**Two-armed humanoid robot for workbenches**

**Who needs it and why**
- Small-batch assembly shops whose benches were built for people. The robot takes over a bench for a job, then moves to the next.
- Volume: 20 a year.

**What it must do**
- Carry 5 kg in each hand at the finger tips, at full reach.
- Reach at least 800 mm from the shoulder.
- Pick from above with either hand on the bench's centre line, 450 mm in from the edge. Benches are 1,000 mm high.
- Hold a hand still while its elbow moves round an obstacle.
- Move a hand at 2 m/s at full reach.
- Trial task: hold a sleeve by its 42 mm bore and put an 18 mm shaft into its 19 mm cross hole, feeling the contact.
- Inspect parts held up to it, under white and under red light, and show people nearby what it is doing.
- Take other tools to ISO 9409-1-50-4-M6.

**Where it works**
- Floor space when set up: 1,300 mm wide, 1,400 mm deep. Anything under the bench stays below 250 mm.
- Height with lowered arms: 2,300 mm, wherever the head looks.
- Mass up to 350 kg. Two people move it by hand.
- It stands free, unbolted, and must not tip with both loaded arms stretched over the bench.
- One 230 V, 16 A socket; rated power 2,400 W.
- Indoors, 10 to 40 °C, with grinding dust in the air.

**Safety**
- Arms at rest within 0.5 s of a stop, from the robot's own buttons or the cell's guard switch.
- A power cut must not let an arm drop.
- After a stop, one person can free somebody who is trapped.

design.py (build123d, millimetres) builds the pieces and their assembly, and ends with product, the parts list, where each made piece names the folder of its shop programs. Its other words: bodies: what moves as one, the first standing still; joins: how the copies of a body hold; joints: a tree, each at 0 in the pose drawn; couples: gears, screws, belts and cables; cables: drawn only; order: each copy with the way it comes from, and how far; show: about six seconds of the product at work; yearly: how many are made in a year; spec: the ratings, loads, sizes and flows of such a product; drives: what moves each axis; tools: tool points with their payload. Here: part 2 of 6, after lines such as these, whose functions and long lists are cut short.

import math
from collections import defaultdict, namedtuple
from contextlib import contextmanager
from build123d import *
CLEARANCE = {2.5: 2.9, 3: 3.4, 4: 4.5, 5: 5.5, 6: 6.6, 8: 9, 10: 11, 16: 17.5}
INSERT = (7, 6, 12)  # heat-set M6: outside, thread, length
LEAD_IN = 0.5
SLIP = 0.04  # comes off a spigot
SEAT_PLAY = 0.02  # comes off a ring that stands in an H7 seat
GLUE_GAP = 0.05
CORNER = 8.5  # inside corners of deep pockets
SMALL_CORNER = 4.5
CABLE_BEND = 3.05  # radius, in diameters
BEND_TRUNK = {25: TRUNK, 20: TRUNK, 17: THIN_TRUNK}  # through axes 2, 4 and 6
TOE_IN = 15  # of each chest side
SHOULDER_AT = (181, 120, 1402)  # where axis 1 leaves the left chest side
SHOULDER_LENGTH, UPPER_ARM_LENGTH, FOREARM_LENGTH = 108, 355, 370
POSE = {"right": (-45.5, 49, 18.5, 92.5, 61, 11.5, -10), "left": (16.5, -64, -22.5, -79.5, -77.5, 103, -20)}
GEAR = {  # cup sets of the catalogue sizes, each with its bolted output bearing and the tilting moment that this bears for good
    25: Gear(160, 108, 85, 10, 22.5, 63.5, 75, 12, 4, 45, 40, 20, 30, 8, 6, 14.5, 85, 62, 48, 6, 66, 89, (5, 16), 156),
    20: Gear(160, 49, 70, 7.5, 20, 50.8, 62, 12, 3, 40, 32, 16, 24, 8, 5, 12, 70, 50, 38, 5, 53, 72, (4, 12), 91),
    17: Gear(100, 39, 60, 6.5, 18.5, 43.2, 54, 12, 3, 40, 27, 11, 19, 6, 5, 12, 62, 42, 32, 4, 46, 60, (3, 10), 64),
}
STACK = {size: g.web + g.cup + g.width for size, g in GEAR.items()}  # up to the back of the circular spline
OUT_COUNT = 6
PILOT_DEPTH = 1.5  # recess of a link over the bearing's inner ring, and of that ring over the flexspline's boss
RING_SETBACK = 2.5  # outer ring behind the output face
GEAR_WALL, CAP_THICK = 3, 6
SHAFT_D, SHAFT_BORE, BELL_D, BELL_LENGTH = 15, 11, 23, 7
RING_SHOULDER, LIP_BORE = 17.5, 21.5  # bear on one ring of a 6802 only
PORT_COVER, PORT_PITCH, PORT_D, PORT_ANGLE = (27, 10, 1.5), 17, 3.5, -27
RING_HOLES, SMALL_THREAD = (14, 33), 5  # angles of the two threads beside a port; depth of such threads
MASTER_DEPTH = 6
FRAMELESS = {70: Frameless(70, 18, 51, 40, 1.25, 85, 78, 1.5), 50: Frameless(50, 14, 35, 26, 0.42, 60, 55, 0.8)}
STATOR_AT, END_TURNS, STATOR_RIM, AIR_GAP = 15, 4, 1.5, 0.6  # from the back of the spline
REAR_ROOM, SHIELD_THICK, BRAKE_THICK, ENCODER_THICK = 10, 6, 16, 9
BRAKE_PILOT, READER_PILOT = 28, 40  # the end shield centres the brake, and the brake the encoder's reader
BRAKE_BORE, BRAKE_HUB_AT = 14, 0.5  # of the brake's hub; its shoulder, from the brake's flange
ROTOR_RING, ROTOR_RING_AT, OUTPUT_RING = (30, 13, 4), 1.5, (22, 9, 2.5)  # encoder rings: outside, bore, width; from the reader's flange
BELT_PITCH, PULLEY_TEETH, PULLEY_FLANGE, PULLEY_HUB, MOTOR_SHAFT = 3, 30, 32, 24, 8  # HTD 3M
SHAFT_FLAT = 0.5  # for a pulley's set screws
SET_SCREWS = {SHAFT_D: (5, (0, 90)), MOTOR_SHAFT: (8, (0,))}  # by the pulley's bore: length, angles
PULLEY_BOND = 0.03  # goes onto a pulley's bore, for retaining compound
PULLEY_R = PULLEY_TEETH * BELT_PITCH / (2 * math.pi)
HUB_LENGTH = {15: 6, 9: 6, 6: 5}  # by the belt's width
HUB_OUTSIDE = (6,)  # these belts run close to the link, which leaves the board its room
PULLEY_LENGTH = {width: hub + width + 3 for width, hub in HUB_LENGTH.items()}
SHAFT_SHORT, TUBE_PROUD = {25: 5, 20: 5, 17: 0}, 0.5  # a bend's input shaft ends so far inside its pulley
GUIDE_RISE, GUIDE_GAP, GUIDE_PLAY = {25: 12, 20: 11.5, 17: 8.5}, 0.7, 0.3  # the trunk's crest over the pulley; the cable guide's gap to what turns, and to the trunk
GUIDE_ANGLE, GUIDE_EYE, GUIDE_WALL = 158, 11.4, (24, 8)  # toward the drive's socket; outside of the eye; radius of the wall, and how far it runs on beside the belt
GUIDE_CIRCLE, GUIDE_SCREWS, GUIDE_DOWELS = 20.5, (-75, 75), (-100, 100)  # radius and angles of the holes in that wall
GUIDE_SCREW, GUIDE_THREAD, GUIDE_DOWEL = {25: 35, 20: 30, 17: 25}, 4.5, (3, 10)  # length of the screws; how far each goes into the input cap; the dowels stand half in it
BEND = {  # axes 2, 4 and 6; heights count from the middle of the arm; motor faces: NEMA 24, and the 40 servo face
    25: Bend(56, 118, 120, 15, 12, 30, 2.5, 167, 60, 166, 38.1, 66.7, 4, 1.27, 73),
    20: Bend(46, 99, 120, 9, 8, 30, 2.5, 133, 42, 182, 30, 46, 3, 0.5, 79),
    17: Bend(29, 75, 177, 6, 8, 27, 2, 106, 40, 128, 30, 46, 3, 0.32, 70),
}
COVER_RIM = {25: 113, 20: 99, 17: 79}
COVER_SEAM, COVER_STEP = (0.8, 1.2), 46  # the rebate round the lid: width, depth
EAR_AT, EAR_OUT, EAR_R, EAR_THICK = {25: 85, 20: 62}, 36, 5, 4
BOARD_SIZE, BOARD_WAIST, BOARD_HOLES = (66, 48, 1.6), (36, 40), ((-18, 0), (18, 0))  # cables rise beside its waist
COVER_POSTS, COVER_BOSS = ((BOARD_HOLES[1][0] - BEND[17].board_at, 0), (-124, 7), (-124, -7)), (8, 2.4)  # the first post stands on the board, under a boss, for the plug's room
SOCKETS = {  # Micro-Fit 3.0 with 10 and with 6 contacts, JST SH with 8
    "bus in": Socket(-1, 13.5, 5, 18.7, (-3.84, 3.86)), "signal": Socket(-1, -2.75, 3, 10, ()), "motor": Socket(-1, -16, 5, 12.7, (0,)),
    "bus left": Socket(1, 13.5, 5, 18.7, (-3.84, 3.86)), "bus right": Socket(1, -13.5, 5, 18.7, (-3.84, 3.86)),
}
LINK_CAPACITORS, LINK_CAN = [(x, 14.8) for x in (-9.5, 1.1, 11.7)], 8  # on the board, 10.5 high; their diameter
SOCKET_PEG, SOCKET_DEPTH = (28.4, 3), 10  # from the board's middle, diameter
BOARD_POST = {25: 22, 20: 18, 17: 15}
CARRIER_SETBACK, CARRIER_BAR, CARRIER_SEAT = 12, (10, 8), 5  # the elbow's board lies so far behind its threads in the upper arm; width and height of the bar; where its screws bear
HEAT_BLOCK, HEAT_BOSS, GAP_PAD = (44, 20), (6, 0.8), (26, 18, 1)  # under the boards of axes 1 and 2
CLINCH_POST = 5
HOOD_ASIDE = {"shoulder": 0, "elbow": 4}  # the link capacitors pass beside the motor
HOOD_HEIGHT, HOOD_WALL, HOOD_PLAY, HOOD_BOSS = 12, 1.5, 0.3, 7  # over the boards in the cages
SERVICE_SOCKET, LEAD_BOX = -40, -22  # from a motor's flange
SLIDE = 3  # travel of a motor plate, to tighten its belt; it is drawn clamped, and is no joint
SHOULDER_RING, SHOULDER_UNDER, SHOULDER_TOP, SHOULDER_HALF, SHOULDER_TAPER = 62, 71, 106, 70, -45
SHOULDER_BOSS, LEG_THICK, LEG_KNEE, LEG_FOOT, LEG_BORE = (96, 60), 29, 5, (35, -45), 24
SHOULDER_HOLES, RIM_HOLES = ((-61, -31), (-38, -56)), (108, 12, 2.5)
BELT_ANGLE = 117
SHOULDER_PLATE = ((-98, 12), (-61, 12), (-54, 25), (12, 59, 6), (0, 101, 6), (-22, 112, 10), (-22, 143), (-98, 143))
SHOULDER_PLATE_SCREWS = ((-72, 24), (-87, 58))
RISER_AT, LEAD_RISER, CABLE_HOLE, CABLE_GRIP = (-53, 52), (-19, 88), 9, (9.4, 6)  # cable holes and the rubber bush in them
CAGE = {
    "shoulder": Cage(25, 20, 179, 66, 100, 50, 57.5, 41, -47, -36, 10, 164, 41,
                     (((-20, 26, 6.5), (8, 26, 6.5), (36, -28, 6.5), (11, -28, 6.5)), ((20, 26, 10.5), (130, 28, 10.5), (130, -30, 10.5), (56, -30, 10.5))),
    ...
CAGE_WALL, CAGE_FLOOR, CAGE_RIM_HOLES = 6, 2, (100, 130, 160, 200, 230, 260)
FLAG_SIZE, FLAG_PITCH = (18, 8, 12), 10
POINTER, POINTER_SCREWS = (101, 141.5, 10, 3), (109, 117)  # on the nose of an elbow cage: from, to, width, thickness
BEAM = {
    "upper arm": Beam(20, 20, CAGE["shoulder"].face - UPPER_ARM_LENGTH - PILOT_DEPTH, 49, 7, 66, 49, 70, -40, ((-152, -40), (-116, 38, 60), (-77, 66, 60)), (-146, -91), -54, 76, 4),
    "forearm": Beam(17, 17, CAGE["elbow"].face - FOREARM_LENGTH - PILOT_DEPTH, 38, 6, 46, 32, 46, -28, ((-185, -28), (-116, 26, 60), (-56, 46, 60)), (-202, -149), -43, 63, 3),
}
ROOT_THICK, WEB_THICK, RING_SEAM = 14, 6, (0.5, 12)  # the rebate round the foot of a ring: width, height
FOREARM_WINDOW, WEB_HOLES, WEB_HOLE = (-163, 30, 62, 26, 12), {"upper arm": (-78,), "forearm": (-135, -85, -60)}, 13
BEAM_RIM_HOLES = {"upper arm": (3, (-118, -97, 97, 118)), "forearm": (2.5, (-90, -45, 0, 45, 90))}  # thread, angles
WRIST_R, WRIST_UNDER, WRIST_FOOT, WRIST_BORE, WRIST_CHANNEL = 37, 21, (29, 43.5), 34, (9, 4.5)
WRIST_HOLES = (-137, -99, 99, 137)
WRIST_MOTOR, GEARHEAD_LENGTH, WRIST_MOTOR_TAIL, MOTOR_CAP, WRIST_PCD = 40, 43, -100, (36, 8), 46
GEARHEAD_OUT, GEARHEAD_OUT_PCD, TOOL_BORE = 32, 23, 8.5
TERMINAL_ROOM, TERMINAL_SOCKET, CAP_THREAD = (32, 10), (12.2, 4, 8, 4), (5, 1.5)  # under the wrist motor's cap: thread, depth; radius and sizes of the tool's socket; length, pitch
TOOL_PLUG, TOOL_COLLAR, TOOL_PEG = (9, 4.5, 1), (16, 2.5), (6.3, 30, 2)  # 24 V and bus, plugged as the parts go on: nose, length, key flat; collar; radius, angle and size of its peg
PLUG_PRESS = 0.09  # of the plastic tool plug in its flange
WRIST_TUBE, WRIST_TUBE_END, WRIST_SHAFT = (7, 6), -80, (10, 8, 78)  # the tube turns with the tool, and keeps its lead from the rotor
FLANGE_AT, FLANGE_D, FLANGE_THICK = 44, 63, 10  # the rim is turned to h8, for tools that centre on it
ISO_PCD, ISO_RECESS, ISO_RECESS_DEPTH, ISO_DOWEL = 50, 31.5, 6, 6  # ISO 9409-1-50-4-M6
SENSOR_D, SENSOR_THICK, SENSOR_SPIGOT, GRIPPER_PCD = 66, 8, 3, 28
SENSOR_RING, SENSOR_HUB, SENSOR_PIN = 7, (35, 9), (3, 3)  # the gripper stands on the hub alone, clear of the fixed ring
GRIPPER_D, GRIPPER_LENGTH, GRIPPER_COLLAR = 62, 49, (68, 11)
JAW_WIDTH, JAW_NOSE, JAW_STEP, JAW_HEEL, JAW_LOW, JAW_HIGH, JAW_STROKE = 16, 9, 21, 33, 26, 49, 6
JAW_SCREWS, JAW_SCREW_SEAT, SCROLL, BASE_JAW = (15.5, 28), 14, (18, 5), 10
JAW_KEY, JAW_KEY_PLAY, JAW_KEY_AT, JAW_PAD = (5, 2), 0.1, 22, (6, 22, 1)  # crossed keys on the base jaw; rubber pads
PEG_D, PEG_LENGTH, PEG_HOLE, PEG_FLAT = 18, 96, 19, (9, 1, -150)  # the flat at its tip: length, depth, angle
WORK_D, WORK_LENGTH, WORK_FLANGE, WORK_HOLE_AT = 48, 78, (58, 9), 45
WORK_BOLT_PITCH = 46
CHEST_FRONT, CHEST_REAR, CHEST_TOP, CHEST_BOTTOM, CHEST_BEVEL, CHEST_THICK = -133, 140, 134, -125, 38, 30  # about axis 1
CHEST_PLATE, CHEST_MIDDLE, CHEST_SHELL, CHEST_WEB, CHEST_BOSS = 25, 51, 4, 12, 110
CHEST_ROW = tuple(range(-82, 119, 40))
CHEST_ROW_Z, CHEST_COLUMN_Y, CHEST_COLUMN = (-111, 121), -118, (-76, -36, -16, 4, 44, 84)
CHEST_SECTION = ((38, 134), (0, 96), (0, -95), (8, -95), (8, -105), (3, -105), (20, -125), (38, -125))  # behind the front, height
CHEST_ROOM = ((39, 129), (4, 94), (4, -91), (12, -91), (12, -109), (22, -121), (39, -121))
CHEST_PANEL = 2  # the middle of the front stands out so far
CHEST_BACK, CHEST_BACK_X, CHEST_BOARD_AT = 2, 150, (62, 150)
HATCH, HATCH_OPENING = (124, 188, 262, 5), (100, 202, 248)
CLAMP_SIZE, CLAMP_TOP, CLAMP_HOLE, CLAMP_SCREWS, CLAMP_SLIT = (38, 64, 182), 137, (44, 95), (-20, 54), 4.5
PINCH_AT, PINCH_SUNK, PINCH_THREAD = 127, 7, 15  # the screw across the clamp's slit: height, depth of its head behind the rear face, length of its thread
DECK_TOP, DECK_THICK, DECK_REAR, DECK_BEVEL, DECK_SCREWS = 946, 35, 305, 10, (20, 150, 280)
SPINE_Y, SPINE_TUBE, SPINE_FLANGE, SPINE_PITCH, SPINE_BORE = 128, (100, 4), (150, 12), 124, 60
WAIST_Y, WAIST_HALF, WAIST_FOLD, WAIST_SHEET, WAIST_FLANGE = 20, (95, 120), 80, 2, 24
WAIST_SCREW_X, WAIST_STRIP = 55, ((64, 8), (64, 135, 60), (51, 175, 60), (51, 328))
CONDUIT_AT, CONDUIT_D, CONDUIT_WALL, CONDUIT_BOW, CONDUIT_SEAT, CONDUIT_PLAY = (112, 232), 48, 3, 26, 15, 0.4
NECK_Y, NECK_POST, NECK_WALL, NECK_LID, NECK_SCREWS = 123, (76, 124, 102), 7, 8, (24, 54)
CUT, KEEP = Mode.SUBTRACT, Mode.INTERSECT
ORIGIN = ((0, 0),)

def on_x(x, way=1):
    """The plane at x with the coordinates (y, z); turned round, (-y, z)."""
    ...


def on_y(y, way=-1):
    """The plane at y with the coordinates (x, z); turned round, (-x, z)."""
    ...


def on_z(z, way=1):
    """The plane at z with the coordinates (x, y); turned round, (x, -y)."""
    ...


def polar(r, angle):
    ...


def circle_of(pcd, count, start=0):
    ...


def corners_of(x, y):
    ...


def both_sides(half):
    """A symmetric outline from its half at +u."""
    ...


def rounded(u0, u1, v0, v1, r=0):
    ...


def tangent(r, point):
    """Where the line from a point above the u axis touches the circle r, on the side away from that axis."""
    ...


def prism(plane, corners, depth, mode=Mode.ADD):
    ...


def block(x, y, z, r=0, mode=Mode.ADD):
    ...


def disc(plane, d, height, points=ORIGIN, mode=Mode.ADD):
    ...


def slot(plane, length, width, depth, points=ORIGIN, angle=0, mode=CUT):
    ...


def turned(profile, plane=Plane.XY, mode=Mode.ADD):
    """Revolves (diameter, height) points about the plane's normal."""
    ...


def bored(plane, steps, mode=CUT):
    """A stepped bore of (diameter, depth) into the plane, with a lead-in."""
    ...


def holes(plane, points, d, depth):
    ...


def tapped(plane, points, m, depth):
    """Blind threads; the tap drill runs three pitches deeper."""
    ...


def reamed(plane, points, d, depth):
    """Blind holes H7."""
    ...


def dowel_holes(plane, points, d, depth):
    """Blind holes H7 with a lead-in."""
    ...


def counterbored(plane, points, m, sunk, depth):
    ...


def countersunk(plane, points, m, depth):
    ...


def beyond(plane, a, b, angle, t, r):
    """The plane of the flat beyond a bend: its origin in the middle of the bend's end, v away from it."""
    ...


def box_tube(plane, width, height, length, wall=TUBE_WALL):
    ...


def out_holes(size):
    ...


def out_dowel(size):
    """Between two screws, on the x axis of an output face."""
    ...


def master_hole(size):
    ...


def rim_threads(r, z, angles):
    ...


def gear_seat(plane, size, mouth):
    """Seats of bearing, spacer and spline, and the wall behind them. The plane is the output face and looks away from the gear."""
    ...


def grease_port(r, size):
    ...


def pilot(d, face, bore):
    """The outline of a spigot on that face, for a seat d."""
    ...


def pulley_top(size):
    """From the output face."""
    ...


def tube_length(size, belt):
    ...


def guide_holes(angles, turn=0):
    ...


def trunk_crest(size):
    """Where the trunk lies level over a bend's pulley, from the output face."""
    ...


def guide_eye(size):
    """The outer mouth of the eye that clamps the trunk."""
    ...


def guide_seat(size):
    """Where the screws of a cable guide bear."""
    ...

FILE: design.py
def make_cable_guide(size):
    """Its wall stands on two dowels in the input cap, round the side of the pulley that is away from the drive's plug.

    Its bell mouth roofs shaft and pulley, and leads the trunk into the middle of the cable tube."""
    d, crest, (reach, run_on), eye = BEND_TRUNK[size], trunk_crest(size), GUIDE_WALL, guide_eye(size)
    r, foot, nose = CABLE_BEND * d, STACK[size] + GEAR_WALL + CAP_THICK, tube_length(size, True) + TUBE_PROUD
    roof, flare, neck = max(pulley_top(size) + GUIDE_GAP, nose), r - d / 2 - GUIDE_PLAY, SHAFT_D / 2 - GUIDE_GAP
    top, seat, room = crest - r + flare, guide_seat(size), PULLEY_FLANGE + 2 * GUIDE_GAP
    with BuildPart() as guide:
        disc(on_z(foot), 2 * reach, seat - foot)
        block((-reach, -run_on), (-reach, reach), (foot, seat), mode=CUT)
        slot(on_z(foot), room + reach, room, roof - foot, [(-reach / 2, 0)])
        disc(on_z(roof), 2 * r, top - roof)
        disc(on_z(nose), 2 * neck, top - nose)
        prism(eye, rounded(-GUIDE_EYE / 2, GUIDE_EYE / 2, roof - crest, top - crest), -r)  # the arm that carries the eye
        with BuildSketch(Plane.XZ) as mouth:
            Polygon((0, nose), (r, nose), (r, top), (0, top), align=None)
            with Locations((r, crest - r)):
                Circle(flare, mode=CUT)
        revolve(mouth.sketch, Axis.Z, mode=CUT)
        prism(eye, [(-GUIDE_EYE / 2, roof - crest), (GUIDE_EYE / 2, roof - crest), (GUIDE_EYE / 2, GUIDE_EYE / 2, 4), (-GUIDE_EYE / 2, GUIDE_EYE / 2, 4)], -CABLE_GRIP[1])
        holes(eye.offset(reach), ORIGIN, CABLE_HOLE, reach + CABLE_GRIP[1])
        counterbored(on_z(top), guide_holes(GUIDE_SCREWS), 3, top - seat, top - foot)
        dowel_holes(on_z(foot, -1), guide_holes(GUIDE_DOWELS), GUIDE_DOWEL[0], GUIDE_DOWEL[1] / 2 + 1)
    return guide.part


def make_stator(od):
    motor = FRAMELESS[od]
    top, coil = STATOR_AT + motor.stack, od - 2 * STATOR_RIM - 2
    with BuildPart() as stator:
        turned(rounded(motor.gap_d, od, STATOR_AT, top))
        turned(rounded(motor.gap_d + 1, coil, STATOR_AT - END_TURNS, top + END_TURNS, 1.5))
    return stator.part


def make_rotor(od):
    motor = FRAMELESS[od]
    with BuildPart() as rotor:
        turned(rounded(motor.bore, motor.gap_d - 2 * AIR_GAP, STATOR_AT, STATOR_AT + motor.stack))
    return rotor.part


def make_brake_body(od):
    motor = FRAMELESS[od]
    with BuildPart() as body:
        turned([(BRAKE_PILOT, 0), (motor.can, 0), (motor.can, BRAKE_THICK), *pilot(READER_PILOT, BRAKE_THICK, ROTOR_RING[0] + 2), (ROTOR_RING[0] + 2, BRAKE_THICK),
                (BRAKE_BORE + 7, BRAKE_THICK), (BRAKE_BORE + 7, 2), (BRAKE_PILOT, 2)])
        turned(rounded(0, motor.screw_pcd - 7, 2, 6), mode=CUT)  # room of the disc, between flange and armature
        holes(on_z(BRAKE_THICK), circle_of(motor.screw_pcd, 3), CLEARANCE[3], BRAKE_THICK)
    return body.part


def make_brake_disc(od):
    with BuildPart() as rotor:
        turned(rounded(BRAKE_BORE, BRAKE_BORE + 6, BRAKE_HUB_AT, 10))
        turned(rounded(BRAKE_BORE + 5, FRAMELESS[od].screw_pcd - 8, 2.1, 5.9))
    return rotor.part


def make_encoder_reader(od):
    motor = FRAMELESS[od]
    with BuildPart() as reader:
        disc(Plane.XY, motor.can, ENCODER_THICK)
        bored(on_z(0, -1), [(READER_PILOT, PILOT_DEPTH + LEAD_IN), (ROTOR_RING[0] + 2, ENCODER_THICK - 3), (OUTPUT_RING[0] + 1, ENCODER_THICK)])
        holes(on_z(ENCODER_THICK), circle_of(motor.screw_pcd, 3), CLEARANCE[3], ENCODER_THICK)
    return reader.part


def hub_height(width):
    """The middle of a pulley's hub, over its underside."""
    return PULLEY_LENGTH[width] - HUB_LENGTH[width] / 2 if width in HUB_OUTSIDE else HUB_LENGTH[width] / 2


def belt_height(width):
    return (0 if width in HUB_OUTSIDE else HUB_LENGTH[width]) + 1.5 + width / 2


def set_screw_faces(width, bore):
    return [Plane(Rot(0, 0, angle) * on_x(PULLEY_HUB / 2).location * Pos(0, hub_height(width), 0)) for angle in SET_SCREWS[bore][1]]


def make_pulley(width, bore):
    """The one on the reducer guides the belt; the one on the motor has no flanges, so that the belt slides on."""
    hub, length, tip = HUB_LENGTH[width], PULLEY_LENGTH[width], PULLEY_R - 0.4
    pitch, foot = 360 / PULLEY_TEETH, belt_height(width) - (width + 1) / 2
    teeth = [polar(r, (k + share) * pitch) for k in range(PULLEY_TEETH) for r, share in ((tip, -0.36), (tip - 1.3, -0.22), (tip - 1.3, 0.22), (tip, 0.36))]
    with BuildPart() as pulley:
        disc(on_z(hub_height(width) - hub / 2), PULLEY_HUB, hub)
        prism(on_z(foot - 1), teeth, width + 3)
        if bore == SHAFT_D:
            disc(on_z(foot), PULLEY_FLANGE, -1)
            disc(on_z(foot + width + 1), PULLEY_FLANGE, 1)
            disc(Plane.XY, RING_SHOULDER, -0.5)
        holes(on_z(length), ORIGIN, bore + PULLEY_BOND, length + 1)
        for face in set_screw_faces(width, bore):
            holes(face, ORIGIN, 3, PULLEY_HUB / 2)
    return pulley.part


def make_belt(size):
    """Round the axis and a pulley at -x."""
    centres, width, arc = BEND[size].centres, BEND[size].belt, math.pi * PULLEY_R

    def along(s, out):
        r, s = PULLEY_R + out, s % (2 * arc + 2 * centres)
        if s < arc:
            return polar(r, math.degrees(s / PULLEY_R) - 90)
        if s < arc + centres:
            return arc - s, r
        if s < 2 * arc + centres:
            x, y = polar(r, math.degrees((s - arc - centres) / PULLEY_R) + 90)
            return x - centres, y
        return s - 2 * arc - 2 * centres, -r

    teeth = [along((k + 0.5) * BELT_PITCH + u, out) for k in range(belt_teeth(size)) for u, out in ((-0.95, -0.36), (-0.5, -1.5), (0.5, -1.5), (0.95, -0.36))]
    with BuildPart() as belt:
        slot(on_z(-width / 2), centres + 2 * PULLEY_R + 1.6, 2 * PULLEY_R + 1.6, width, [(-centres / 2, 0)], mode=Mode.ADD)
        prism(on_z(-width / 2), teeth, width, CUT)
    return belt.part


def belt_teeth(size):
    return 2 * BEND[size].centres // BELT_PITCH + PULLEY_TEETH


def motor_holes(size):
    return circle_of(BEND[size].motor_pcd, 4, 45)


def make_servo_case(size):
    """The flange lies on z = 0, the body below; its lead leaves the box at -x, upward."""
    b = BEND[size]
    half = b.motor / 2
    with BuildPart() as case:
        block((-half, half), (-half, half), (-b.motor_length, 0), 2)
        disc(Plane.XY, b.pilot - SLIP, 2.5)
        block((-half - 5, -half), (-26, 26) if size == 25 else (-11, -2), (LEAD_BOX - 12, LEAD_BOX))
        holes(on_z(2.5), ORIGIN, MOTOR_SHAFT + 0.4, 32.5)
        holes(Plane.XY, motor_holes(size), b.motor_m, 10)
        if size == 17:  # service socket
            holes(on_y(half, 1), [(0, SERVICE_SOCKET)], 16, 8)
    return case.part


def make_service_plug(height, r):
    with BuildPart() as plug:
        turned([(0, -7), (16, -7), (16, 0), (22, 0), (22, height, r), (0, height)])
    return plug.part


def make_servo_shaft(size):
    b = BEND[size]
    end, r = b.out + pulley_top(size) - b.top + b.plate, MOTOR_SHAFT / 2
    with BuildPart() as shaft:
        turned(rounded(0, MOTOR_SHAFT, -29.5, end))
        block((r - SHAFT_FLAT, r), (-r, r), (end - PULLEY_LENGTH[b.belt], end), mode=CUT)
    return shaft.part


def board_outline():
    (length, width, _), (waist_length, waist) = BOARD_SIZE, BOARD_WAIST
    quarter = [(length / 2, width / 2), (waist_length / 2 + 2, width / 2), (waist_length / 2, waist / 2)]
    return both_sides([*[(x, -y) for x, y in quarter[::-1]], *quarter])


def make_drive_board():
    thick, (x, peg) = BOARD_SIZE[2], SOCKET_PEG
    with BuildPart() as board:
        prism(Plane.XY, board_outline(), thick)
        holes(on_z(thick), BOARD_HOLES, 3.2, thick)
        holes(on_z(thick), [(s.end * x, s.y - s.end * y) for s in SOCKETS.values() for y in s.pegs], peg, thick)
    return board.part


def make_heat_block():
    """It leads the heat of a shoulder drive into the plate under it, and passes between the runs of a belt."""
    (boss, rise), height = HEAT_BOSS, BOARD_POST[25]
    with BuildPart() as sink:
        slot(Plane.XY, *HEAT_BLOCK, height - rise, mode=Mode.ADD)
        disc(Plane.XY, boss, height, BOARD_HOLES)
        holes(on_z(height), BOARD_HOLES, CLEARANCE[3], height)
    return sink.part


def carrier_screws():
    return [(x + CARRIER_SETBACK, y) for x, y in BOARD_HOLES]


def make_board_carrier():
    """It holds the elbow's drive back from the cable guide, and overhangs the motor plate between the runs of the belt."""
    (width, height), (rear, _), (first, last) = CARRIER_BAR, BOARD_HOLES[0], [x for x, _ in carrier_screws()]
    half = width / 2
    with BuildPart() as carrier:
        block((rear - half, last + half), (-half, half), (0, height))
        block((rear - half, first - half), (-half, half), (0, 1), mode=CUT)
        counterbored(on_z(height), carrier_screws(), 3, height - CARRIER_SEAT, height)
        holes(on_z(height), BOARD_HOLES, 3, height)
    return carrier.part


def make_pad(length, width, thick):
    with BuildPart() as pad:
        block((-length / 2, length / 2), (-width / 2, width / 2), (0, thick))
    return pad.part


def hood_half(wall=HOOD_WALL):
    return [v / 2 + HOOD_PLAY + wall for v in BOARD_SIZE[:2]]


def make_board_hood():
    """It stands on the floor of a cage; only the sockets and the link capacitors look out."""
    (x, y), (u, v), board = hood_half(), hood_half(0), CLINCH_POST - CAGE_FLOOR
    face, mouth = board + BOARD_SIZE[2], BOARD_SIZE[0] / 2
    with BuildPart() as hood:
        block((-x, x), (-y, y), (0, HOOD_HEIGHT), HOOD_WALL)
        block((-u, u), (-v, v), (0, HOOD_HEIGHT - HOOD_WALL), mode=CUT)
        disc(on_z(face), HOOD_BOSS, HOOD_HEIGHT - face, BOARD_HOLES)
        countersunk(on_z(HOOD_HEIGHT), BOARD_HOLES, 3, HOOD_HEIGHT)
        for s in SOCKETS.values():
            half, (inner, top) = s.width / 2 + HOOD_PLAY, (mouth - SOCKET_DEPTH - HOOD_PLAY, HOOD_HEIGHT) if s.pegs else (u, board + 2 * s.z - 1)
            block(sorted((s.end * inner, s.end * x)), (s.y - half, s.y + half), (face - HOOD_PLAY, top), mode=CUT)
        holes(on_z(HOOD_HEIGHT), LINK_CAPACITORS, LINK_CAN + 4 * HOOD_PLAY, HOOD_WALL)
    return hood.part


def board_posts(size):
    """The threads that hold a board or its carrier, under the cover, whose motor end is at -x."""
    return [(x - BEND[size].board_at, y) for x, y in (carrier_screws() if size == 20 else BOARD_HOLES)]


def cover_ears(size):
    return [(-EAR_AT[size], way * EAR_OUT) for way in (1, -1)]


def along_belt(points):
    """Places under the left shoulder's cover, seen from the shoulder."""
    return [tuple(Vector(x, y).rotate(Axis.Z, BELT_ANGLE - 180))[:2] for x, y in points]


def make_belt_cover(size):
    b, rim = BEND[size], COVER_RIM[size]
    middle, seat = [(-b.centres / 2, 0)], max(rim, b.top)
    with BuildPart() as cover:
        for d, top in ((2 * b.cover_r, b.cover_top - COVER_SEAM[1]), (2 * (b.cover_r - COVER_SEAM[0]), b.cover_top)):
            slot(on_z(rim), b.centres + d, d, top - rim, middle, mode=Mode.ADD)
        if seat > rim:
            block((-2 * b.centres, -COVER_STEP), (-b.cover_r, b.cover_r), (rim, seat), mode=CUT)
        if size in EAR_AT:
            for x, y in cover_ears(size):
                way = math.copysign(1, y)
                ear = [(x + 3 * EAR_R, way * (b.cover_r - 1)), (x + 3 * EAR_R, way * b.cover_r), (x + EAR_R, way * b.cover_r, SMALL_CORNER), (x + EAR_R, y + way * EAR_R, SMALL_CORNER)]
                prism(on_z(seat), [*ear, *[(2 * x - u, *rest) for u, *rest in ear[::-1]]], EAR_THICK)
            holes(on_z(seat + EAR_THICK), cover_ears(size), CLEARANCE[3], EAR_THICK)
        inside = 2 * (b.cover_r - b.cover_wall)
        slot(on_z(rim), b.centres + inside, inside, b.cover_top - b.cover_wall - rim, middle)
        if size not in EAR_AT:
            disc(on_z(b.cover_top - b.cover_wall), COVER_BOSS[0], -COVER_BOSS[1], COVER_POSTS[:1])
            countersunk(on_z(b.cover_top), COVER_POSTS, 3, b.cover_wall + COVER_BOSS[1])
    return cover.part


def make_port_cover():
    length, width, thick = PORT_COVER
    with BuildPart() as cover:
        slot(Plane.XY, length, width, thick, mode=Mode.ADD)
        holes(on_z(thick), [(-PORT_PITCH / 2, 0), (PORT_PITCH / 2, 0)], CLEARANCE[2.5], thick)
    return cover.part


# ================================================================ links
SHOULDER_ROOT = RING_SETBACK - PILOT_DEPTH - SHOULDER_LENGTH


def make_shoulder(side):
    root, knee, (toe, sole) = SHOULDER_ROOT, SHOULDER_ROOT + LEG_THICK, LEG_FOOT
    touch = tangent(SHOULDER_RING, (SHOULDER_TAPER, SHOULDER_HALF))
    plan = [(root, SHOULDER_HALF), (SHOULDER_TAPER, SHOULDER_HALF), touch]
    with BuildPart() as shoulder:
        prism(on_z(SHOULDER_UNDER), [*plan, *[(x, -y) for x, y in plan[::-1]]], SHOULDER_TOP - SHOULDER_UNDER)
        disc(on_z(SHOULDER_UNDER), 2 * SHOULDER_RING, SHOULDER_TOP - SHOULDER_UNDER)
        disc(on_z(SHOULDER_BOSS[1]), SHOULDER_BOSS[0], SHOULDER_UNDER - SHOULDER_BOSS[1])
        prism(on_x(root), both_sides([(toe, sole), (SHOULDER_HALF, LEG_KNEE), (SHOULDER_HALF, SHOULDER_UNDER)]), LEG_THICK)
        fillet(shoulder.edges().filter_by(Axis.Y).sort_by_distance((knee, 0, SHOULDER_UNDER))[0], CORNER)
        gear_seat(on_z(BEND[25].out, -1), 25, SHOULDER_BOSS[1] - BEND[25].out)
        bored(on_x(root, -1), [(GEAR[25].inner, PILOT_DEPTH), (LEG_BORE, LEG_THICK)])
        holes(on_x(knee), [(y, z) for z, y in out_holes(25)], CLEARANCE[GEAR[25].out_m], LEG_THICK)
        holes(on_x(knee), [(0, out_dowel(25))], GEAR[25].dowel[0], LEG_THICK)
        reamed(on_z(SHOULDER_UNDER, -1), *master_hole(25), MASTER_DEPTH)
        top = on_z(SHOULDER_TOP)
        tapped(top, SHOULDER_PLATE_SCREWS, 6, 14)
        tapped(top, SHOULDER_HOLES, 8, 12)  # for a lifting eye
        holes(top, circle_of(*RIM_HOLES[:2], 15), RIM_HOLES[2] + 1, 6)
        holes(top, [RISER_AT], CABLE_HOLE, SHOULDER_TOP - SHOULDER_UNDER)
        grease_port(SHOULDER_RING, 25)
        if side == "right":
            mirror(about=Plane.XZ, mode=Mode.REPLACE)
    return shoulder.part


def make_shoulder_plate(side):
    b, top = BEND[25], on_z(BEND[25].plate)
    x, y = polar(b.centres, BELT_ANGLE)
    with BuildPart() as plate:
        prism(Plane.XY, SHOULDER_PLATE, b.plate)
        holes(top, [(x, y)], b.pilot, b.plate)
        countersunk(top, [(x + u, y + v) for u, v in motor_holes(25)], b.motor_m, b.plate)
        holes(top, [RISER_AT, LEAD_RISER], CABLE_HOLE, b.plate)
        slot(top, CLEARANCE[6] + SLIDE, CLEARANCE[6], -b.plate, SHOULDER_PLATE_SCREWS, BELT_ANGLE)
        holes(top, along_belt([*board_posts(25), *cover_ears(25)]), 3, b.plate)
        if side == "right":
            mirror(about=Plane.XZ, mode=Mode.REPLACE)
    return plate.part


def cage_front(kind):
    """Inner face of the wall that carries the roll joint."""
    c = CAGE[kind]
    return c.face - STACK[c.gear_out] - GEAR_WALL


def cage_floor_screws(kind):
    c = CAGE[kind]
    return [(x, way * (c.half - CAGE_WALL / 2)) for x in c.floor_screws for way in (1, -1)]


def cage_screw_seat(kind):
    c = CAGE[kind]
    return c.roof + GEAR[c.gear_in].out_m + 0.5


def make_cage(kind):
    c = CAGE[kind]
    g, face, end, inside = GEAR[c.gear_in], BEND[c.gear_in].out + PILOT_DEPTH, c.face - RING_SETBACK, c.half - CAGE_WALL
    plan = [(end, c.half), (c.taper, c.half), tangent(c.flange, (c.taper, c.half))]
    with BuildPart() as cage:
        prism(on_z(c.roof), [*plan, *[(x, -y) for x, y in plan[::-1]]], c.top - c.roof)
        disc(on_z(c.roof), 2 * c.flange, c.top - c.roof)
        prism(on_y(c.half), [(c.rear - 5.3, c.roof + 1), (c.rear - 5.3, c.roof), (c.rear, c.roof, CORNER), (c.heel, c.bottom), (end, c.bottom), (end, c.roof + 1)], 2 * c.half)
        if face > c.top:
            disc(on_z(c.top), g.ring - 6, face - c.top)
        turned([(2 * c.nose_r, end), (2 * c.nose_r, c.nose), (2 * c.nose_r + 100, c.nose - 50), (2 * c.nose_r + 100, end)], on_x(0), CUT)
        block((-2 * c.flange, cage_front(kind)), (-inside, inside), (c.bottom, c.roof), CORNER, CUT)
        for way in (1, -1):
            for window in c.side_windows:
                prism(on_y(way * c.half), window, way * (CAGE_WALL + 1), CUT)
        x0, x1, half, r = c.top_window
        block((x0, x1), (-half, half), (c.roof, c.top), r, CUT)
        gear_seat(Plane((c.face, 0, 0), (0, 0, 1), (1, 0, 0)), c.gear_out, RING_SETBACK)
        bored(on_z(face), [(g.inner, PILOT_DEPTH), (CABLE_HOLE, face - c.roof)])
        counterbored(on_z(c.roof, -1), out_holes(c.gear_in), g.out_m, cage_screw_seat(kind) - c.roof, face - c.roof)
        holes(on_z(face), [(out_dowel(c.gear_in), 0)], g.dowel[0], face - c.roof)
        holes(on_z(c.top), *master_hole(c.gear_in), c.top - c.roof)
        holes(on_y(c.half, 1), [(-x, z) for x, z in c.side_holes], CLEARANCE[4], 2 * c.half)
        holes(on_z(c.top), [polar(c.flange - 5, a) for a in CAGE_RIM_HOLES], CLEARANCE[4], 6)
        tapped(on_z(c.top), [(c.flag[0] + u, way * c.flag[1]) for u in (-FLAG_PITCH / 2, FLAG_PITCH / 2) for way in (1, -1)], 3, 6)
        tapped(on_z(c.bottom, -1), cage_floor_screws(kind), 3, 7)
        if kind == "elbow":
            tapped(on_z(c.top), [(x, 0) for x in POINTER_SCREWS], 3, 6)
    return cage.part


def make_cage_floor(kind):
    c, (x, y) = CAGE[kind], hood_half(2 * HOOD_WALL)
    with BuildPart() as floor:
        block((c.heel + 4, c.floor_screws[1] + 12), (-c.half - 1, c.half + 1), (0, CAGE_FLOOR), 3)
        block((c.board_at - x, c.board_at + x), (-y - HOOD_ASIDE[kind], y - HOOD_ASIDE[kind]), (0, CAGE_FLOOR), 3)  # under the hood
        holes(on_z(CAGE_FLOOR), cage_floor_screws(kind), CLEARANCE[3], CAGE_FLOOR)
        holes(on_z(CAGE_FLOOR), [(c.board_at + x, y - HOOD_ASIDE[kind]) for x, y in BOARD_HOLES], 4.2, CAGE_FLOOR)  # for clinch standoffs
    return floor.part


def make_home_flag():
    """It shows a bend's zero to the eye; the encoder is set with a pin in the holes MASTER."""
    length, width, height = FLAG_SIZE
    with BuildPart() as flag:
        block((-length / 2, length / 2), (-width / 2, width / 2), (0, height))
        counterbored(on_z(height), [(-FLAG_PITCH / 2, 0), (FLAG_PITCH / 2, 0)], 3, 5, height)
    return flag.part


def make_pointer():
    """It shows the zero of the forearm's roll."""
    start, end, width, thick = POINTER
    with BuildPart() as pointer:
        prism(Plane.XY, [(start, -width / 2), (end, -width / 2, 2), (end, width / 2, 2), (start, width / 2)], thick)
        countersunk(on_z(thick), [(x, 0) for x in POINTER_SCREWS], 3, thick)
    return pointer.part


def plate_screws(kind):
    a = BEAM[kind]
    return [(-BEND[a.gear].centres, way * (a.half - a.wall / 2)) for way in (1, -1)]

def make_beam(kind):
    """Upper arm and forearm: a root plate, two arched walls and the ring of the next bend."""
    a = BEAM[kind]
    b, g, inside, ledge = BEND[a.gear], GEAR[a.gear_in], a.half - a.wall, BEND[a.gear].top - BEND[a.gear].plate
    (pin, pin_d), (rim_m, rim_angles) = master_hole(a.gear), BEAM_RIM_HOLES[kind]
    with BuildPart() as beam:
        prism(on_y(a.half), [(a.root, a.bottom), *a.arch, (0, a.under), (0, b.top), (a.notch[1], b.top), (a.notch[1], ledge), (a.notch[0], ledge), (a.root, a.brow)], 2 * a.half)
        disc(on_z(b.top), 2 * a.half, a.ring_bottom + RING_SEAM[1] - b.top)
        disc(on_z(a.ring_bottom), 2 * (a.half - RING_SEAM[0]), RING_SEAM[1])
        block((a.root + ROOT_THICK, a.web), (-inside, inside), (a.bottom, b.top - WEB_THICK), CORNER, CUT)
        block((a.root + ROOT_THICK, a.notch[1] + 1), (-inside, inside), (a.bottom, b.top), CORNER, CUT)
        gear_seat(on_z(b.out, -1), a.gear, a.ring_bottom - b.out)
        bored(on_z(b.top), [(a.recess, b.top - b.out - STACK[a.gear] - GEAR_WALL)])
        bored(on_x(a.root, -1), [(g.inner, PILOT_DEPTH), (CABLE_HOLE, ROOT_THICK)])
        holes(on_x(a.root + ROOT_THICK), [(y, z) for z, y in out_holes(a.gear_in)], CLEARANCE[g.out_m], ROOT_THICK)
        holes(on_x(a.root + ROOT_THICK), [(0, out_dowel(a.gear_in))], g.dowel[0], ROOT_THICK)
        reamed(on_z(a.ring_bottom, -1), [(x, -y) for x, y in pin], pin_d, MASTER_DEPTH)
        tapped(on_z(b.top), [polar((a.recess / 2 + a.half) / 2, angle) for angle in rim_angles], rim_m, SMALL_THREAD)
        tapped(on_z(ledge), plate_screws(kind), a.plate_m, 10)
        posts = [*board_posts(a.gear), *(cover_ears(a.gear) if a.gear in EAR_AT else COVER_POSTS[1:])]
        holes(on_z(b.top), [p for p in posts if p[0] < a.web - 3], 3, WEB_THICK)
        for post in [p for p in posts if p[0] >= a.web - 3]:
            tapped(on_z(b.top), [post], 3, 6)
        holes(on_z(b.top), [(x, way * (inside - CORNER)) for x in WEB_HOLES[kind] for way in (1, -1)], WEB_HOLE, WEB_THICK)
        if kind == "forearm":
            x, z, length, width, angle = FOREARM_WINDOW
            slot(on_y(a.half), length, width, 2 * a.half, [(x, z)], angle)
        else:
            grease_port(a.half, a.gear)
    return beam.part


def make_motor_plate(kind):
    a = BEAM[kind]
    b, top = BEND[a.gear], on_z(BEND[a.gear].plate)
    back, mouth = a.notch[0] - 2, -b.centres - b.motor / 2
    with BuildPart() as plate:
        prism(Plane.XY, [(back, -a.half - 1), (a.notch[1] - SLIDE, -a.half - 1), (a.notch[1] - SLIDE, a.half + 1), (back, a.half + 1),
                         (back, 7), (mouth + 1, 7, 2.5), (mouth + 1, -12, 2.5), (back, -12)], b.plate)  # the notch passes the cables
        holes(top, [(-b.centres, 0)], b.pilot, b.plate)
        countersunk(top, [(x - b.centres, y) for x, y in motor_holes(a.gear)], b.motor_m, b.plate)
        slot(top, CLEARANCE[a.plate_m] + SLIDE, CLEARANCE[a.plate_m], -b.plate, plate_screws(kind))
    return plate.part


def make_wrist():
    face, (back, front), (width, depth) = BEND[17].out + PILOT_DEPTH, WRIST_FOOT, WRIST_CHANNEL
    with BuildPart() as wrist:
        disc(on_z(WRIST_UNDER), 2 * WRIST_R, face - WRIST_UNDER)
        block((0, front), (-WRIST_R, WRIST_R), (WRIST_UNDER, face))
        disc(on_x(back), 2 * WRIST_R, front - back)
        block((back, front), (-WRIST_R, WRIST_R), (0, face))
        block((back, front), (-WRIST_R, WRIST_R), (face, WRIST_R), mode=CUT)
        bored(on_z(face), [(GEAR[17].inner, PILOT_DEPTH)])
        countersunk(on_z(WRIST_UNDER, -1), out_holes(17), GEAR[17].out_m, face - WRIST_UNDER)
        holes(on_z(face), [(out_dowel(17), 0)], GEAR[17].dowel[0], face - WRIST_UNDER)
        holes(on_z(face), *master_hole(17), face - WRIST_UNDER)
        rim_threads(WRIST_R, (WRIST_UNDER + face) / 2, WRIST_HOLES)
        slot(on_z(WRIST_UNDER), 2 * width - 2, width - 2, face - WRIST_UNDER, [(-width / 2, 0)])  # cable way
        slot(on_z(WRIST_UNDER), WRIST_R + width, width - 2, depth, [(-(WRIST_R + width) / 2, 0)])
        bored(on_x(front), [(WRIST_BORE, front - back)])
        counterbored(on_x(front), circle_of(WRIST_PCD, 4, 45), 3, 4.5, front - back)
    return wrist.part


def make_gearhead_case():
    """Axis 7 is z here, 0 at the wrist centre."""
    half, face = WRIST_MOTOR / 2, WRIST_FOOT[0]
    with BuildPart() as case:
        block((-half, half), (-half, half), (face - GEARHEAD_LENGTH, face), 2)
        disc(on_z(face), WRIST_BORE - SLIP, 4)
        holes(on_z(face + 4), ORIGIN, GEARHEAD_OUT + 0.6, 20)
        holes(on_z(face), ORIGIN, 12.6, GEARHEAD_LENGTH)
        holes(on_z(face), circle_of(WRIST_PCD, 4, 45), 3, 8)
        holes(on_z(face - GEARHEAD_LENGTH, -1), circle_of(WRIST_PCD, 4, 135)[::2], 3, 10)
    return case.part


def make_gearhead_output():
    end = FLANGE_AT + 1
    with BuildPart() as output:
        turned(rounded(WRIST_TUBE[0] + GLUE_GAP, GEARHEAD_OUT, WRIST_FOOT[0] - 15.5, end))
        holes(on_z(end), circle_of(GEARHEAD_OUT_PCD, OUT_COUNT), 3, 8)
    return output.part


def make_wrist_tube():
    with BuildPart() as tube:
        turned(rounded(*WRIST_TUBE[::-1], WRIST_TUBE_END, FLANGE_AT + 1))
    return tube.part


def make_wrist_motor():
    half, face = WRIST_MOTOR / 2, WRIST_FOOT[0] - GEARHEAD_LENGTH
    (at, width, length, height), floor = TERMINAL_SOCKET, WRIST_MOTOR_TAIL + TERMINAL_ROOM[1]
    with BuildPart() as case:
        block((-half, half), (-half, half), (WRIST_MOTOR_TAIL, face), 2)
        holes(on_z(face), ORIGIN, WRIST_SHAFT[0] + 0.6, 60)
        holes(on_z(face), ORIGIN, CABLE_HOLE, face - WRIST_MOTOR_TAIL)
        holes(on_z(WRIST_MOTOR_TAIL, -1), ORIGIN, *TERMINAL_ROOM)
        block((at - width / 2, at + width / 2), (-length / 2, length / 2), (floor - height, floor))  # keyed socket of the tool's lead
        block((-half - 5, -half), (-5, 5), (WRIST_MOTOR_TAIL + 4, WRIST_MOTOR_TAIL + 20))  # socket of the bus cable
        counterbored(on_z(WRIST_MOTOR_TAIL, -1), circle_of(WRIST_PCD, 4, 135)[::2], 3, face - WRIST_MOTOR_TAIL - 22, face - WRIST_MOTOR_TAIL)
    return case.part


def make_motor_cap():
    """It closes the terminal room of the wrist motor."""
    (d, height), (thread, _), length = MOTOR_CAP, TERMINAL_ROOM, CAP_THREAD[0]
    with BuildPart() as cap:
        turned([(0, height), (d, height), (d, 0), (thread, 0), (thread, -length), (thread - 3, -length), (thread - 3, height - 1.5), (0, height - 1.5)])
    return cap.part


def tool_peg():
    return [polar(*TOOL_PEG[:2])], TOOL_PEG[2]


def make_tool_flange():
    with BuildPart() as tool:
        turned([(TOOL_BORE, 1), (GEARHEAD_OUT, 1), (GEARHEAD_OUT, 0), (FLANGE_D, 0), (FLANGE_D, FLANGE_THICK - LEAD_IN), (FLANGE_D - 2 * LEAD_IN, FLANGE_THICK), (TOOL_BORE, FLANGE_THICK)])
        top = on_z(FLANGE_THICK)
        bored(top, [(ISO_RECESS, ISO_RECESS_DEPTH)])
        countersunk(top.offset(-ISO_RECESS_DEPTH), circle_of(GEARHEAD_OUT_PCD, OUT_COUNT), 3, FLANGE_THICK)
        holes(top, circle_of(ISO_PCD, 4, 45), 6, FLANGE_THICK)
        holes(top, [(ISO_PCD / 2, 0)], ISO_DOWEL, FLANGE_THICK)
        holes(top, *tool_peg(), FLANGE_THICK)  # clocks the tool plug
    return tool.part


def plug_nose(plane, length, play=0.0, mode=Mode.ADD):
    """A round plug with a key flat, or with play its socket."""
    d, _, flat = TOOL_PLUG
    with BuildSketch(plane) as nose:
        Circle(d / 2 + play)
        with Locations((-flat, 0)):
            Rectangle(d + 2 * play, 2 * d, mode=KEEP)
    extrude(nose.sketch, abs(length), dir=plane.z_dir * math.copysign(1, length), mode=mode)


def make_tool_plug():
    """The front end of the tool's lead; z = 0 is the floor of the flange's recess."""
    (collar, thick), (peg, peg_d) = TOOL_COLLAR, tool_peg()
    with BuildPart() as plug:
        turned([(0, -thick), (TOOL_BORE - LEAD_IN, -thick), (TOOL_BORE + PLUG_PRESS, LEAD_IN - thick), (TOOL_BORE + PLUG_PRESS, 0), (collar, 0), (collar, thick), (0, thick)])
        disc(Plane.XY, peg_d - 0.1, -thick, peg)
        plug_nose(Plane.XY, ISO_RECESS_DEPTH - SENSOR_SPIGOT + TOOL_PLUG[1])
    return plug.part


def make_force_sensor():
    """Its spokes lie in the groove between the fixed ring and the hub. It has a socket on each side, and passes the lead on to the gripper."""
    hub, top = SENSOR_HUB[0] - SLIP, SENSOR_HUB[1]
    with BuildPart() as sensor:
        turned([(0, -SENSOR_SPIGOT), (ISO_RECESS - SLIP, -SENSOR_SPIGOT), (ISO_RECESS - SLIP, 0), (SENSOR_D, 0), (SENSOR_D, SENSOR_RING), (hub + 1, SENSOR_RING),
                (hub + 1, SENSOR_RING - 1), (hub, SENSOR_RING - 1), (hub, top), (0, top)])
        disc(Plane.XY, ISO_DOWEL - SLIP, -5, [(ISO_PCD / 2, 0)])
        disc(on_z(top), SENSOR_PIN[0] - SEAT_PLAY, SENSOR_PIN[1], [(GRIPPER_PCD / 2, 0)])
        countersunk(on_z(SENSOR_RING), circle_of(ISO_PCD, 4, 45), 6, SENSOR_RING)
        holes(on_z(top), circle_of(GRIPPER_PCD, 3, 60), 4, top)
        for z, way in ((-SENSOR_SPIGOT, 1), (top, -1)):
            plug_nose(on_z(z), way * TOOL_PLUG[1], 0.1, CUT)
    return sensor.part


def base_jaw_section(play):
    neck, foot = JAW_WIDTH / 2 - 3 + play, JAW_WIDTH / 2 - 1 + play
    return both_sides([(foot, -BASE_JAW - play), (foot, -5 + play), (neck, -5 + play), (neck, 0.5)])


def make_gripper_body():
    collar, height = GRIPPER_COLLAR
    with BuildPart() as body:
        turned([(0, 0), (GRIPPER_D, 0), (GRIPPER_D, GRIPPER_LENGTH - height), (collar, GRIPPER_LENGTH - height), (collar, GRIPPER_LENGTH), (0, GRIPPER_LENGTH)])
        for angle in (0, 120, 240):
            way = Vector(*polar(1, angle))
            prism(Plane(way * (JAW_NOSE - JAW_STROKE / 2) + Vector(0, 0, GRIPPER_LENGTH), Vector(0, 0, 1).cross(way), way), base_jaw_section(0.1), collar, CUT)
        holes(on_z(GRIPPER_LENGTH - BASE_JAW), ORIGIN, SCROLL[0] + 0.6, SCROLL[1] + 0.4)
        counterbored(on_z(GRIPPER_LENGTH), circle_of(GRIPPER_PCD, 3, 60), 4, GRIPPER_LENGTH - 24, GRIPPER_LENGTH)
        holes(on_z(0, -1), ORIGIN, SENSOR_HUB[0], SENSOR_HUB[1] - SENSOR_THICK)
        holes(on_z(0, -1), [(GRIPPER_PCD / 2, 0)], SENSOR_PIN[0], 2 * SENSOR_PIN[1])
        plug_nose(on_z(SENSOR_HUB[1] - SENSOR_THICK), -TOOL_PLUG[1])
    return body.part


def jaw_keys(width, longer, z, mode):
    """One along the jaw and one across it."""
    block((JAW_NOSE + 0.5 - longer, JAW_HEEL + longer), (-width / 2, width / 2), z, mode=mode)
    block((JAW_KEY_AT - width / 2, JAW_KEY_AT + width / 2), (3 - JAW_WIDTH / 2 - longer, JAW_WIDTH / 2 - 3 + longer), z, mode=mode)


def make_base_jaw():
    width, height = JAW_KEY
    with BuildPart() as jaw:
        prism(on_x(JAW_NOSE + 0.5), base_jaw_section(0), JAW_HEEL - JAW_NOSE - 0.5)
        jaw_keys(width - JAW_KEY_PLAY, 0, (0.5, 0.5 + height), Mode.ADD)
        holes(on_z(0.5 + height), [(x, 0) for x in JAW_SCREWS], 3, 8 + height)
    return jaw.part


def make_jaw():
    """Its nose grips a peg from outside, its step a bore from inside, each with a rubber pad."""
    half, (pad_width, _, pad) = JAW_WIDTH / 2, JAW_PAD
    nose, tip = JAW_NOSE + pad, pad_width / 2 + 1
    with BuildPart() as jaw:
        prism(Plane.XY, [(nose, -tip), (nose + 2, -half), (JAW_HEEL, -half), (JAW_HEEL, half), (nose + 2, half), (nose, tip)], JAW_HIGH)
        turned(rounded(2 * JAW_STEP - pad, 3 * JAW_HEEL, JAW_LOW, JAW_HIGH), mode=CUT)
        block((JAW_STEP - pad, JAW_HEEL), (-half, half), (JAW_LOW, JAW_HIGH), mode=CUT)
        jaw_keys(JAW_KEY[0], half, (0, JAW_KEY[1] + 0.2), CUT)
        counterbored(on_z(JAW_HIGH), [(x, 0) for x in JAW_SCREWS], 3, JAW_HIGH - JAW_SCREW_SEAT, JAW_HIGH)
    return jaw.part


def make_peg():
    length, depth, angle = PEG_FLAT
    with BuildPart() as peg:
        turned([(0, 0), (PEG_D - 2, 0), (PEG_D, 1), (PEG_D, PEG_LENGTH - LEAD_IN), (PEG_D - 2 * LEAD_IN, PEG_LENGTH), (0, PEG_LENGTH)])
        prism(Plane(Rot(0, 0, angle) * on_x(PEG_D / 2).location), rounded(-PEG_D / 2, PEG_D / 2, PEG_LENGTH - length, PEG_LENGTH), -depth, CUT)
    return peg.part


def make_workpiece():
    """A round sleeve with a square flange. The jaws grip its bore, and the peg goes into its cross hole."""
    side, thick = WORK_FLANGE
    with BuildPart() as sleeve:
        disc(Plane.XY, WORK_D, WORK_LENGTH)
        block((-side / 2, side / 2), (-side / 2, side / 2), (WORK_LENGTH - thick, WORK_LENGTH))
        bored(on_z(0, -1), [(2 * JAW_STEP, WORK_LENGTH)])
        holes(on_y(WORK_D / 2, 1), [(0, WORK_HOLE_AT)], PEG_HOLE, WORK_D)
        holes(on_z(WORK_LENGTH), corners_of(WORK_BOLT_PITCH / 2, WORK_BOLT_PITCH / 2), CLEARANCE[5], thick)
    return sleeve.part


# ================================================================ torso
CHEST_INNER = -CHEST_THICK
CHEST_FLOOR_Z, CHEST_ROOF_Z = SHOULDER_AT[2] + CHEST_BOTTOM, SHOULDER_AT[2] + CHEST_TOP - CHEST_PLATE
WAIST_HEIGHT = CHEST_FLOOR_Z - DECK_TOP


def chest_frame(side):
    """Axis 1 is its x; it starts on the outer face of the chest side."""
    x, y, z = SHOULDER_AT
    return Pos(x, y, z) * Rot(0, 0, -TOE_IN) if side == "left" else Pos(-x, y, z) * Rot(0, 0, 180 + TOE_IN)


def inner_face(along):
    """(x, y) on the inner face of the left chest side."""
    return tuple((chest_frame("left") * Pos(CHEST_INNER, along, 0)).position)[:2]


def chest_line(behind):
    """The left half of the chest's hollow front, so far behind its skin: the corner, then the crease."""
    x, y = inner_face(CHEST_FRONT)
    crease = y + (x - CHEST_MIDDLE) * math.tan(math.radians(TOE_IN))
    return inner_face(CHEST_FRONT + behind), (CHEST_MIDDLE + behind * math.tan(math.radians(TOE_IN / 2)), crease + behind)


def chest_side_screws():
    return [(y, z) for y in CHEST_ROW for z in CHEST_ROW_Z], [(CHEST_COLUMN_Y, z) for z in CHEST_COLUMN]


def make_chest_side(side):
    front, bevel, boss, rim = CHEST_FRONT, CHEST_BEVEL, RING_SETBACK - STACK[25] - GEAR_WALL, CHEST_THICK
    with BuildPart() as plate:
        prism(on_x(0), [(front + bevel, CHEST_BOTTOM), (CHEST_REAR, CHEST_BOTTOM), (CHEST_REAR, CHEST_TOP), (front + bevel, CHEST_TOP), (front, CHEST_TOP - bevel), (front, CHEST_BOTTOM + bevel)], -CHEST_THICK)
        prism(on_x(-CHEST_WEB), rounded(front + rim, CHEST_REAR - rim, CHEST_BOTTOM + rim, CHEST_TOP - rim, 2 * CORNER), CHEST_WEB - CHEST_THICK, CUT)
        disc(on_x(0), CHEST_BOSS, boss)
        gear_seat(Plane((RING_SETBACK, 0, 0), (0, 0, 1), (1, 0, 0)), 25, RING_SETBACK)
        counterbored(on_x(0), sum(chest_side_screws(), []), 6, 7, CHEST_THICK)
        tapped(on_y(CHEST_REAR, 1), [(CHEST_THICK / 2, z) for z in CLAMP_SCREWS], 6, 14)
        if side == "right":
            mirror(about=Plane.XZ, mode=Mode.REPLACE)
    return plate.part


def chest_back_screws(z):
    return [(way * CHEST_BACK_X, z) for way in (1, -1)]


def chest_plate(z, row):
    """Floor and roof: the outline between the chest sides, and the threads in its edges."""
    corner, crease = chest_line(CHEST_BEVEL)
    prism(on_z(z), both_sides([(*crease, 20), corner, inner_face(CHEST_REAR)]), CHEST_PLATE)
    for side, way in (("left", 1), ("right", -1)):
        tapped(Plane(chest_frame(side) * on_x(CHEST_INNER).location), [(way * y, row) for y in CHEST_ROW], 6, 14)
    tapped(on_y(inner_face(CHEST_REAR)[1], 1), chest_back_screws(z + CHEST_PLATE / 2), 5, 12)


def spine_screws():
    return [(x, SPINE_Y + y) for x, y in corners_of(SPINE_PITCH / 2, SPINE_PITCH / 2)]


def conduits():
    return [(way * CONDUIT_AT[0], CONDUIT_AT[1]) for way in (1, -1)]


def chest_board(side):
    return Pos(CHEST_BOARD_AT[0] * (1 if side == "left" else -1), CHEST_BOARD_AT[1], CHEST_FLOOR_Z + CHEST_PLATE) * Rot(0, 0, 90)


def make_chest_floor():
    top, under = on_z(CHEST_FLOOR_Z + CHEST_PLATE), on_z(CHEST_FLOOR_Z, -1)
    with BuildPart() as floor:
        chest_plate(CHEST_FLOOR_Z, CHEST_ROW_Z[0])
        counterbored(top, spine_screws(), 10, 11, CHEST_PLATE)
        holes(top, [(0, SPINE_Y)], SPINE_BORE, CHEST_PLATE)
        for x, y in conduits():
            bored(Plane((x, y, CHEST_FLOOR_Z), (1, 0, 0), (0, 0, -1)), [(CONDUIT_D + CONDUIT_PLAY, 8), (CONDUIT_D - 2 * CONDUIT_WALL, CHEST_PLATE)])
        counterbored(top, waist_top_screws(), 5, 6, CHEST_PLATE)
        for side in POSE:
            tapped(Plane(chest_board(side)), BOARD_HOLES, 3, 8)
    return floor.part


def hatch_screws():
    half, front, rear, _ = HATCH
    return [(way * (half - 12), (front + rear) / 2) for way in (1, -1)]


def neck_screws():
    return [(x, NECK_Y + y) for x, y in corners_of(*NECK_SCREWS)]


def make_chest_roof():
    top, (half, front, rear) = on_z(CHEST_ROOF_Z + CHEST_PLATE), HATCH_OPENING
    with BuildPart() as roof:
        chest_plate(CHEST_ROOF_Z, CHEST_ROW_Z[1])
        block((-half, half), (front, rear), (CHEST_ROOF_Z, CHEST_ROOF_Z + CHEST_PLATE), 12, CUT)
        holes(top, [(0, NECK_Y)], 40, CHEST_PLATE)
        holes(top, neck_screws(), CLEARANCE[5], CHEST_PLATE)
        tapped(top, hatch_screws(), 5, 12)
    return roof.part


def make_hatch():
    half, front, rear, thick = HATCH
    with BuildPart() as hatch:
        block((-half, half), (front, rear), (0, thick), 3)
        holes(on_z(thick), hatch_screws(), CLEARANCE[5], thick)
    return hatch.part


def make_chest_back():
    half = inner_face(CHEST_REAR)[0] - 6
    with BuildPart() as back:
        block((-half, half), (CHEST_FLOOR_Z, CHEST_ROOF_Z + CHEST_PLATE), (0, CHEST_BACK), 2)
        holes(on_z(CHEST_BACK), chest_back_screws(CHEST_FLOOR_Z + CHEST_PLATE / 2) + chest_back_screws(CHEST_ROOF_Z + CHEST_PLATE / 2), CLEARANCE[5], CHEST_BACK)
        slot(on_z(CHEST_BACK), 120, 6, -CHEST_BACK, [(0, SHOULDER_AT[2] + 16 * k) for k in range(-4, 5)])
    return back.part


def chest_sweep(section, inset):
    """A section of (behind, height) carried along the three facets of the chest's front."""
    inward = Vector(*polar(inset, 180 - TOE_IN))
    rows = [[Vector(*chest_line(behind)[k], SHOULDER_AT[2] + z) + inward * (k == 0) for behind, z in section] for k in (0, 1)]
    rows += [[Vector(-p.X, p.Y, p.Z) for p in row] for row in rows[::-1]]
    return Solid.make_loft([Wire.make_polygon(row) for row in rows], ruled=True)


def make_chest_cover():
    front, skin = chest_line(0)[1][1], CHEST_SECTION[:3]
    panel = [*[(behind - CHEST_PANEL, z) for behind, z in skin], *skin[::-1]]
    with BuildPart() as cover:
        add(chest_sweep(CHEST_SECTION, 0))
        prism(on_x(-CHEST_MIDDLE), [(front + behind, SHOULDER_AT[2] + z) for behind, z in panel], 2 * CHEST_MIDDLE)
        add(chest_sweep(CHEST_ROOM, 14), mode=CUT)
        for side, way in (("left", 1), ("right", -1)):
            holes(Plane(chest_frame(side) * on_x(CHEST_INNER).location), [(way * y, z) for y, z in chest_side_screws()[1]], INSERT[0], 14.5)
    return cover.part


def make_conduit_clamp():
    """It takes the hose of a tool, where one is fitted. x runs across the chest side, y back from its rear edge."""
    (thick, depth, height), (d, z) = CLAMP_SIZE, CLAMP_HOLE
    with BuildPart() as clamp:
        block((0, thick), (0, depth), (CLAMP_TOP - height, CLAMP_TOP))
        holes(on_x(thick), [(depth / 2, z)], d, thick)
        block((0, thick), ((depth - CLAMP_SLIT) / 2, (depth + CLAMP_SLIT) / 2), (z, CLAMP_TOP), mode=CUT)
        counterbored(on_y(depth, 1), [(-thick / 2, h) for h in CLAMP_SCREWS], 6, depth - 28, depth)
        counterbored(on_y(depth, 1), [(-thick / 2, PINCH_AT)], 6, PINCH_SUNK, depth / 2)
        tapped(on_y((depth - CLAMP_SLIT) / 2, 1), [(-thick / 2, PINCH_AT)], 6, PINCH_THREAD)
    return clamp.part


def make_spine():
    with BuildPart() as spine:
        box_tube(Plane.XY, SPINE_TUBE[0], SPINE_TUBE[0], WAIST_HEIGHT - 2 * SPINE_FLANGE[1], SPINE_TUBE[1])
    return spine.part


def make_spine_flange():
    side, thick = SPINE_FLANGE
    with BuildPart() as plate:
        block((-side / 2, side / 2), (-side / 2, side / 2), (0, thick), 6)
        holes(on_z(thick), ORIGIN, SPINE_BORE, thick)
        holes(on_z(thick), corners_of(SPINE_PITCH / 2, SPINE_PITCH / 2), 10, thick)
    return plate.part


WAIST_FRONT = Plane((0, WAIST_Y, DECK_TOP), (-1, 0, 0), (0, 1, 0))


def waist_edge(way):
    low, high = (way * WAIST_HALF[0], 2 * WAIST_SHEET), (way * WAIST_HALF[1], WAIST_HEIGHT - 2 * WAIST_SHEET - 2)
    return (low, high) if way > 0 else (high, low)


def waist_side(way):
    """The side of the waist as a plane whose u runs level and back, or forward, and whose v rises from the deck."""
    flat = beyond(WAIST_FRONT, *waist_edge(way), WAIST_FOLD, WAIST_SHEET, WAIST_SHEET)
    level = Vector(0, 0, 1).cross(flat.z_dir).normalized()
    return Plane(flat.origin + flat.x_dir * way * math.dist(*waist_edge(way)) / 2, level, flat.z_dir), flat


def waist_lip(way):
    """Ends and angle of the bend that turns the top of a side in, level under the chest floor."""
    side = waist_side(way)[0]
    lean = math.degrees(math.asin(side.z_dir.Z))
    drop = 2 * WAIST_SHEET * (1 + math.sin(math.radians(lean)))
    height = (CHEST_FLOOR_Z - drop - side.origin.Z) / side.y_dir.Z
    back = math.copysign(1, side.x_dir.Y)
    ends = sorted([(back * 70, height), (back * 170, height)], reverse=True)
    return side, ends, 90 + lean


def waist_top_screws():
    places = []
    for way in (1, -1):
        side, ends, angle = waist_lip(way)
        lip = beyond(side, *ends, angle, WAIST_SHEET, WAIST_SHEET)
        places += [tuple(lip.from_local_coords((u, WAIST_FLANGE - 9)))[:2] for u in (-22, 22)]
    return places


def waist_foot_screws():
    return [(way * WAIST_SCREW_X, WAIST_Y + WAIST_FLANGE - 6) for way in (1, -1)]
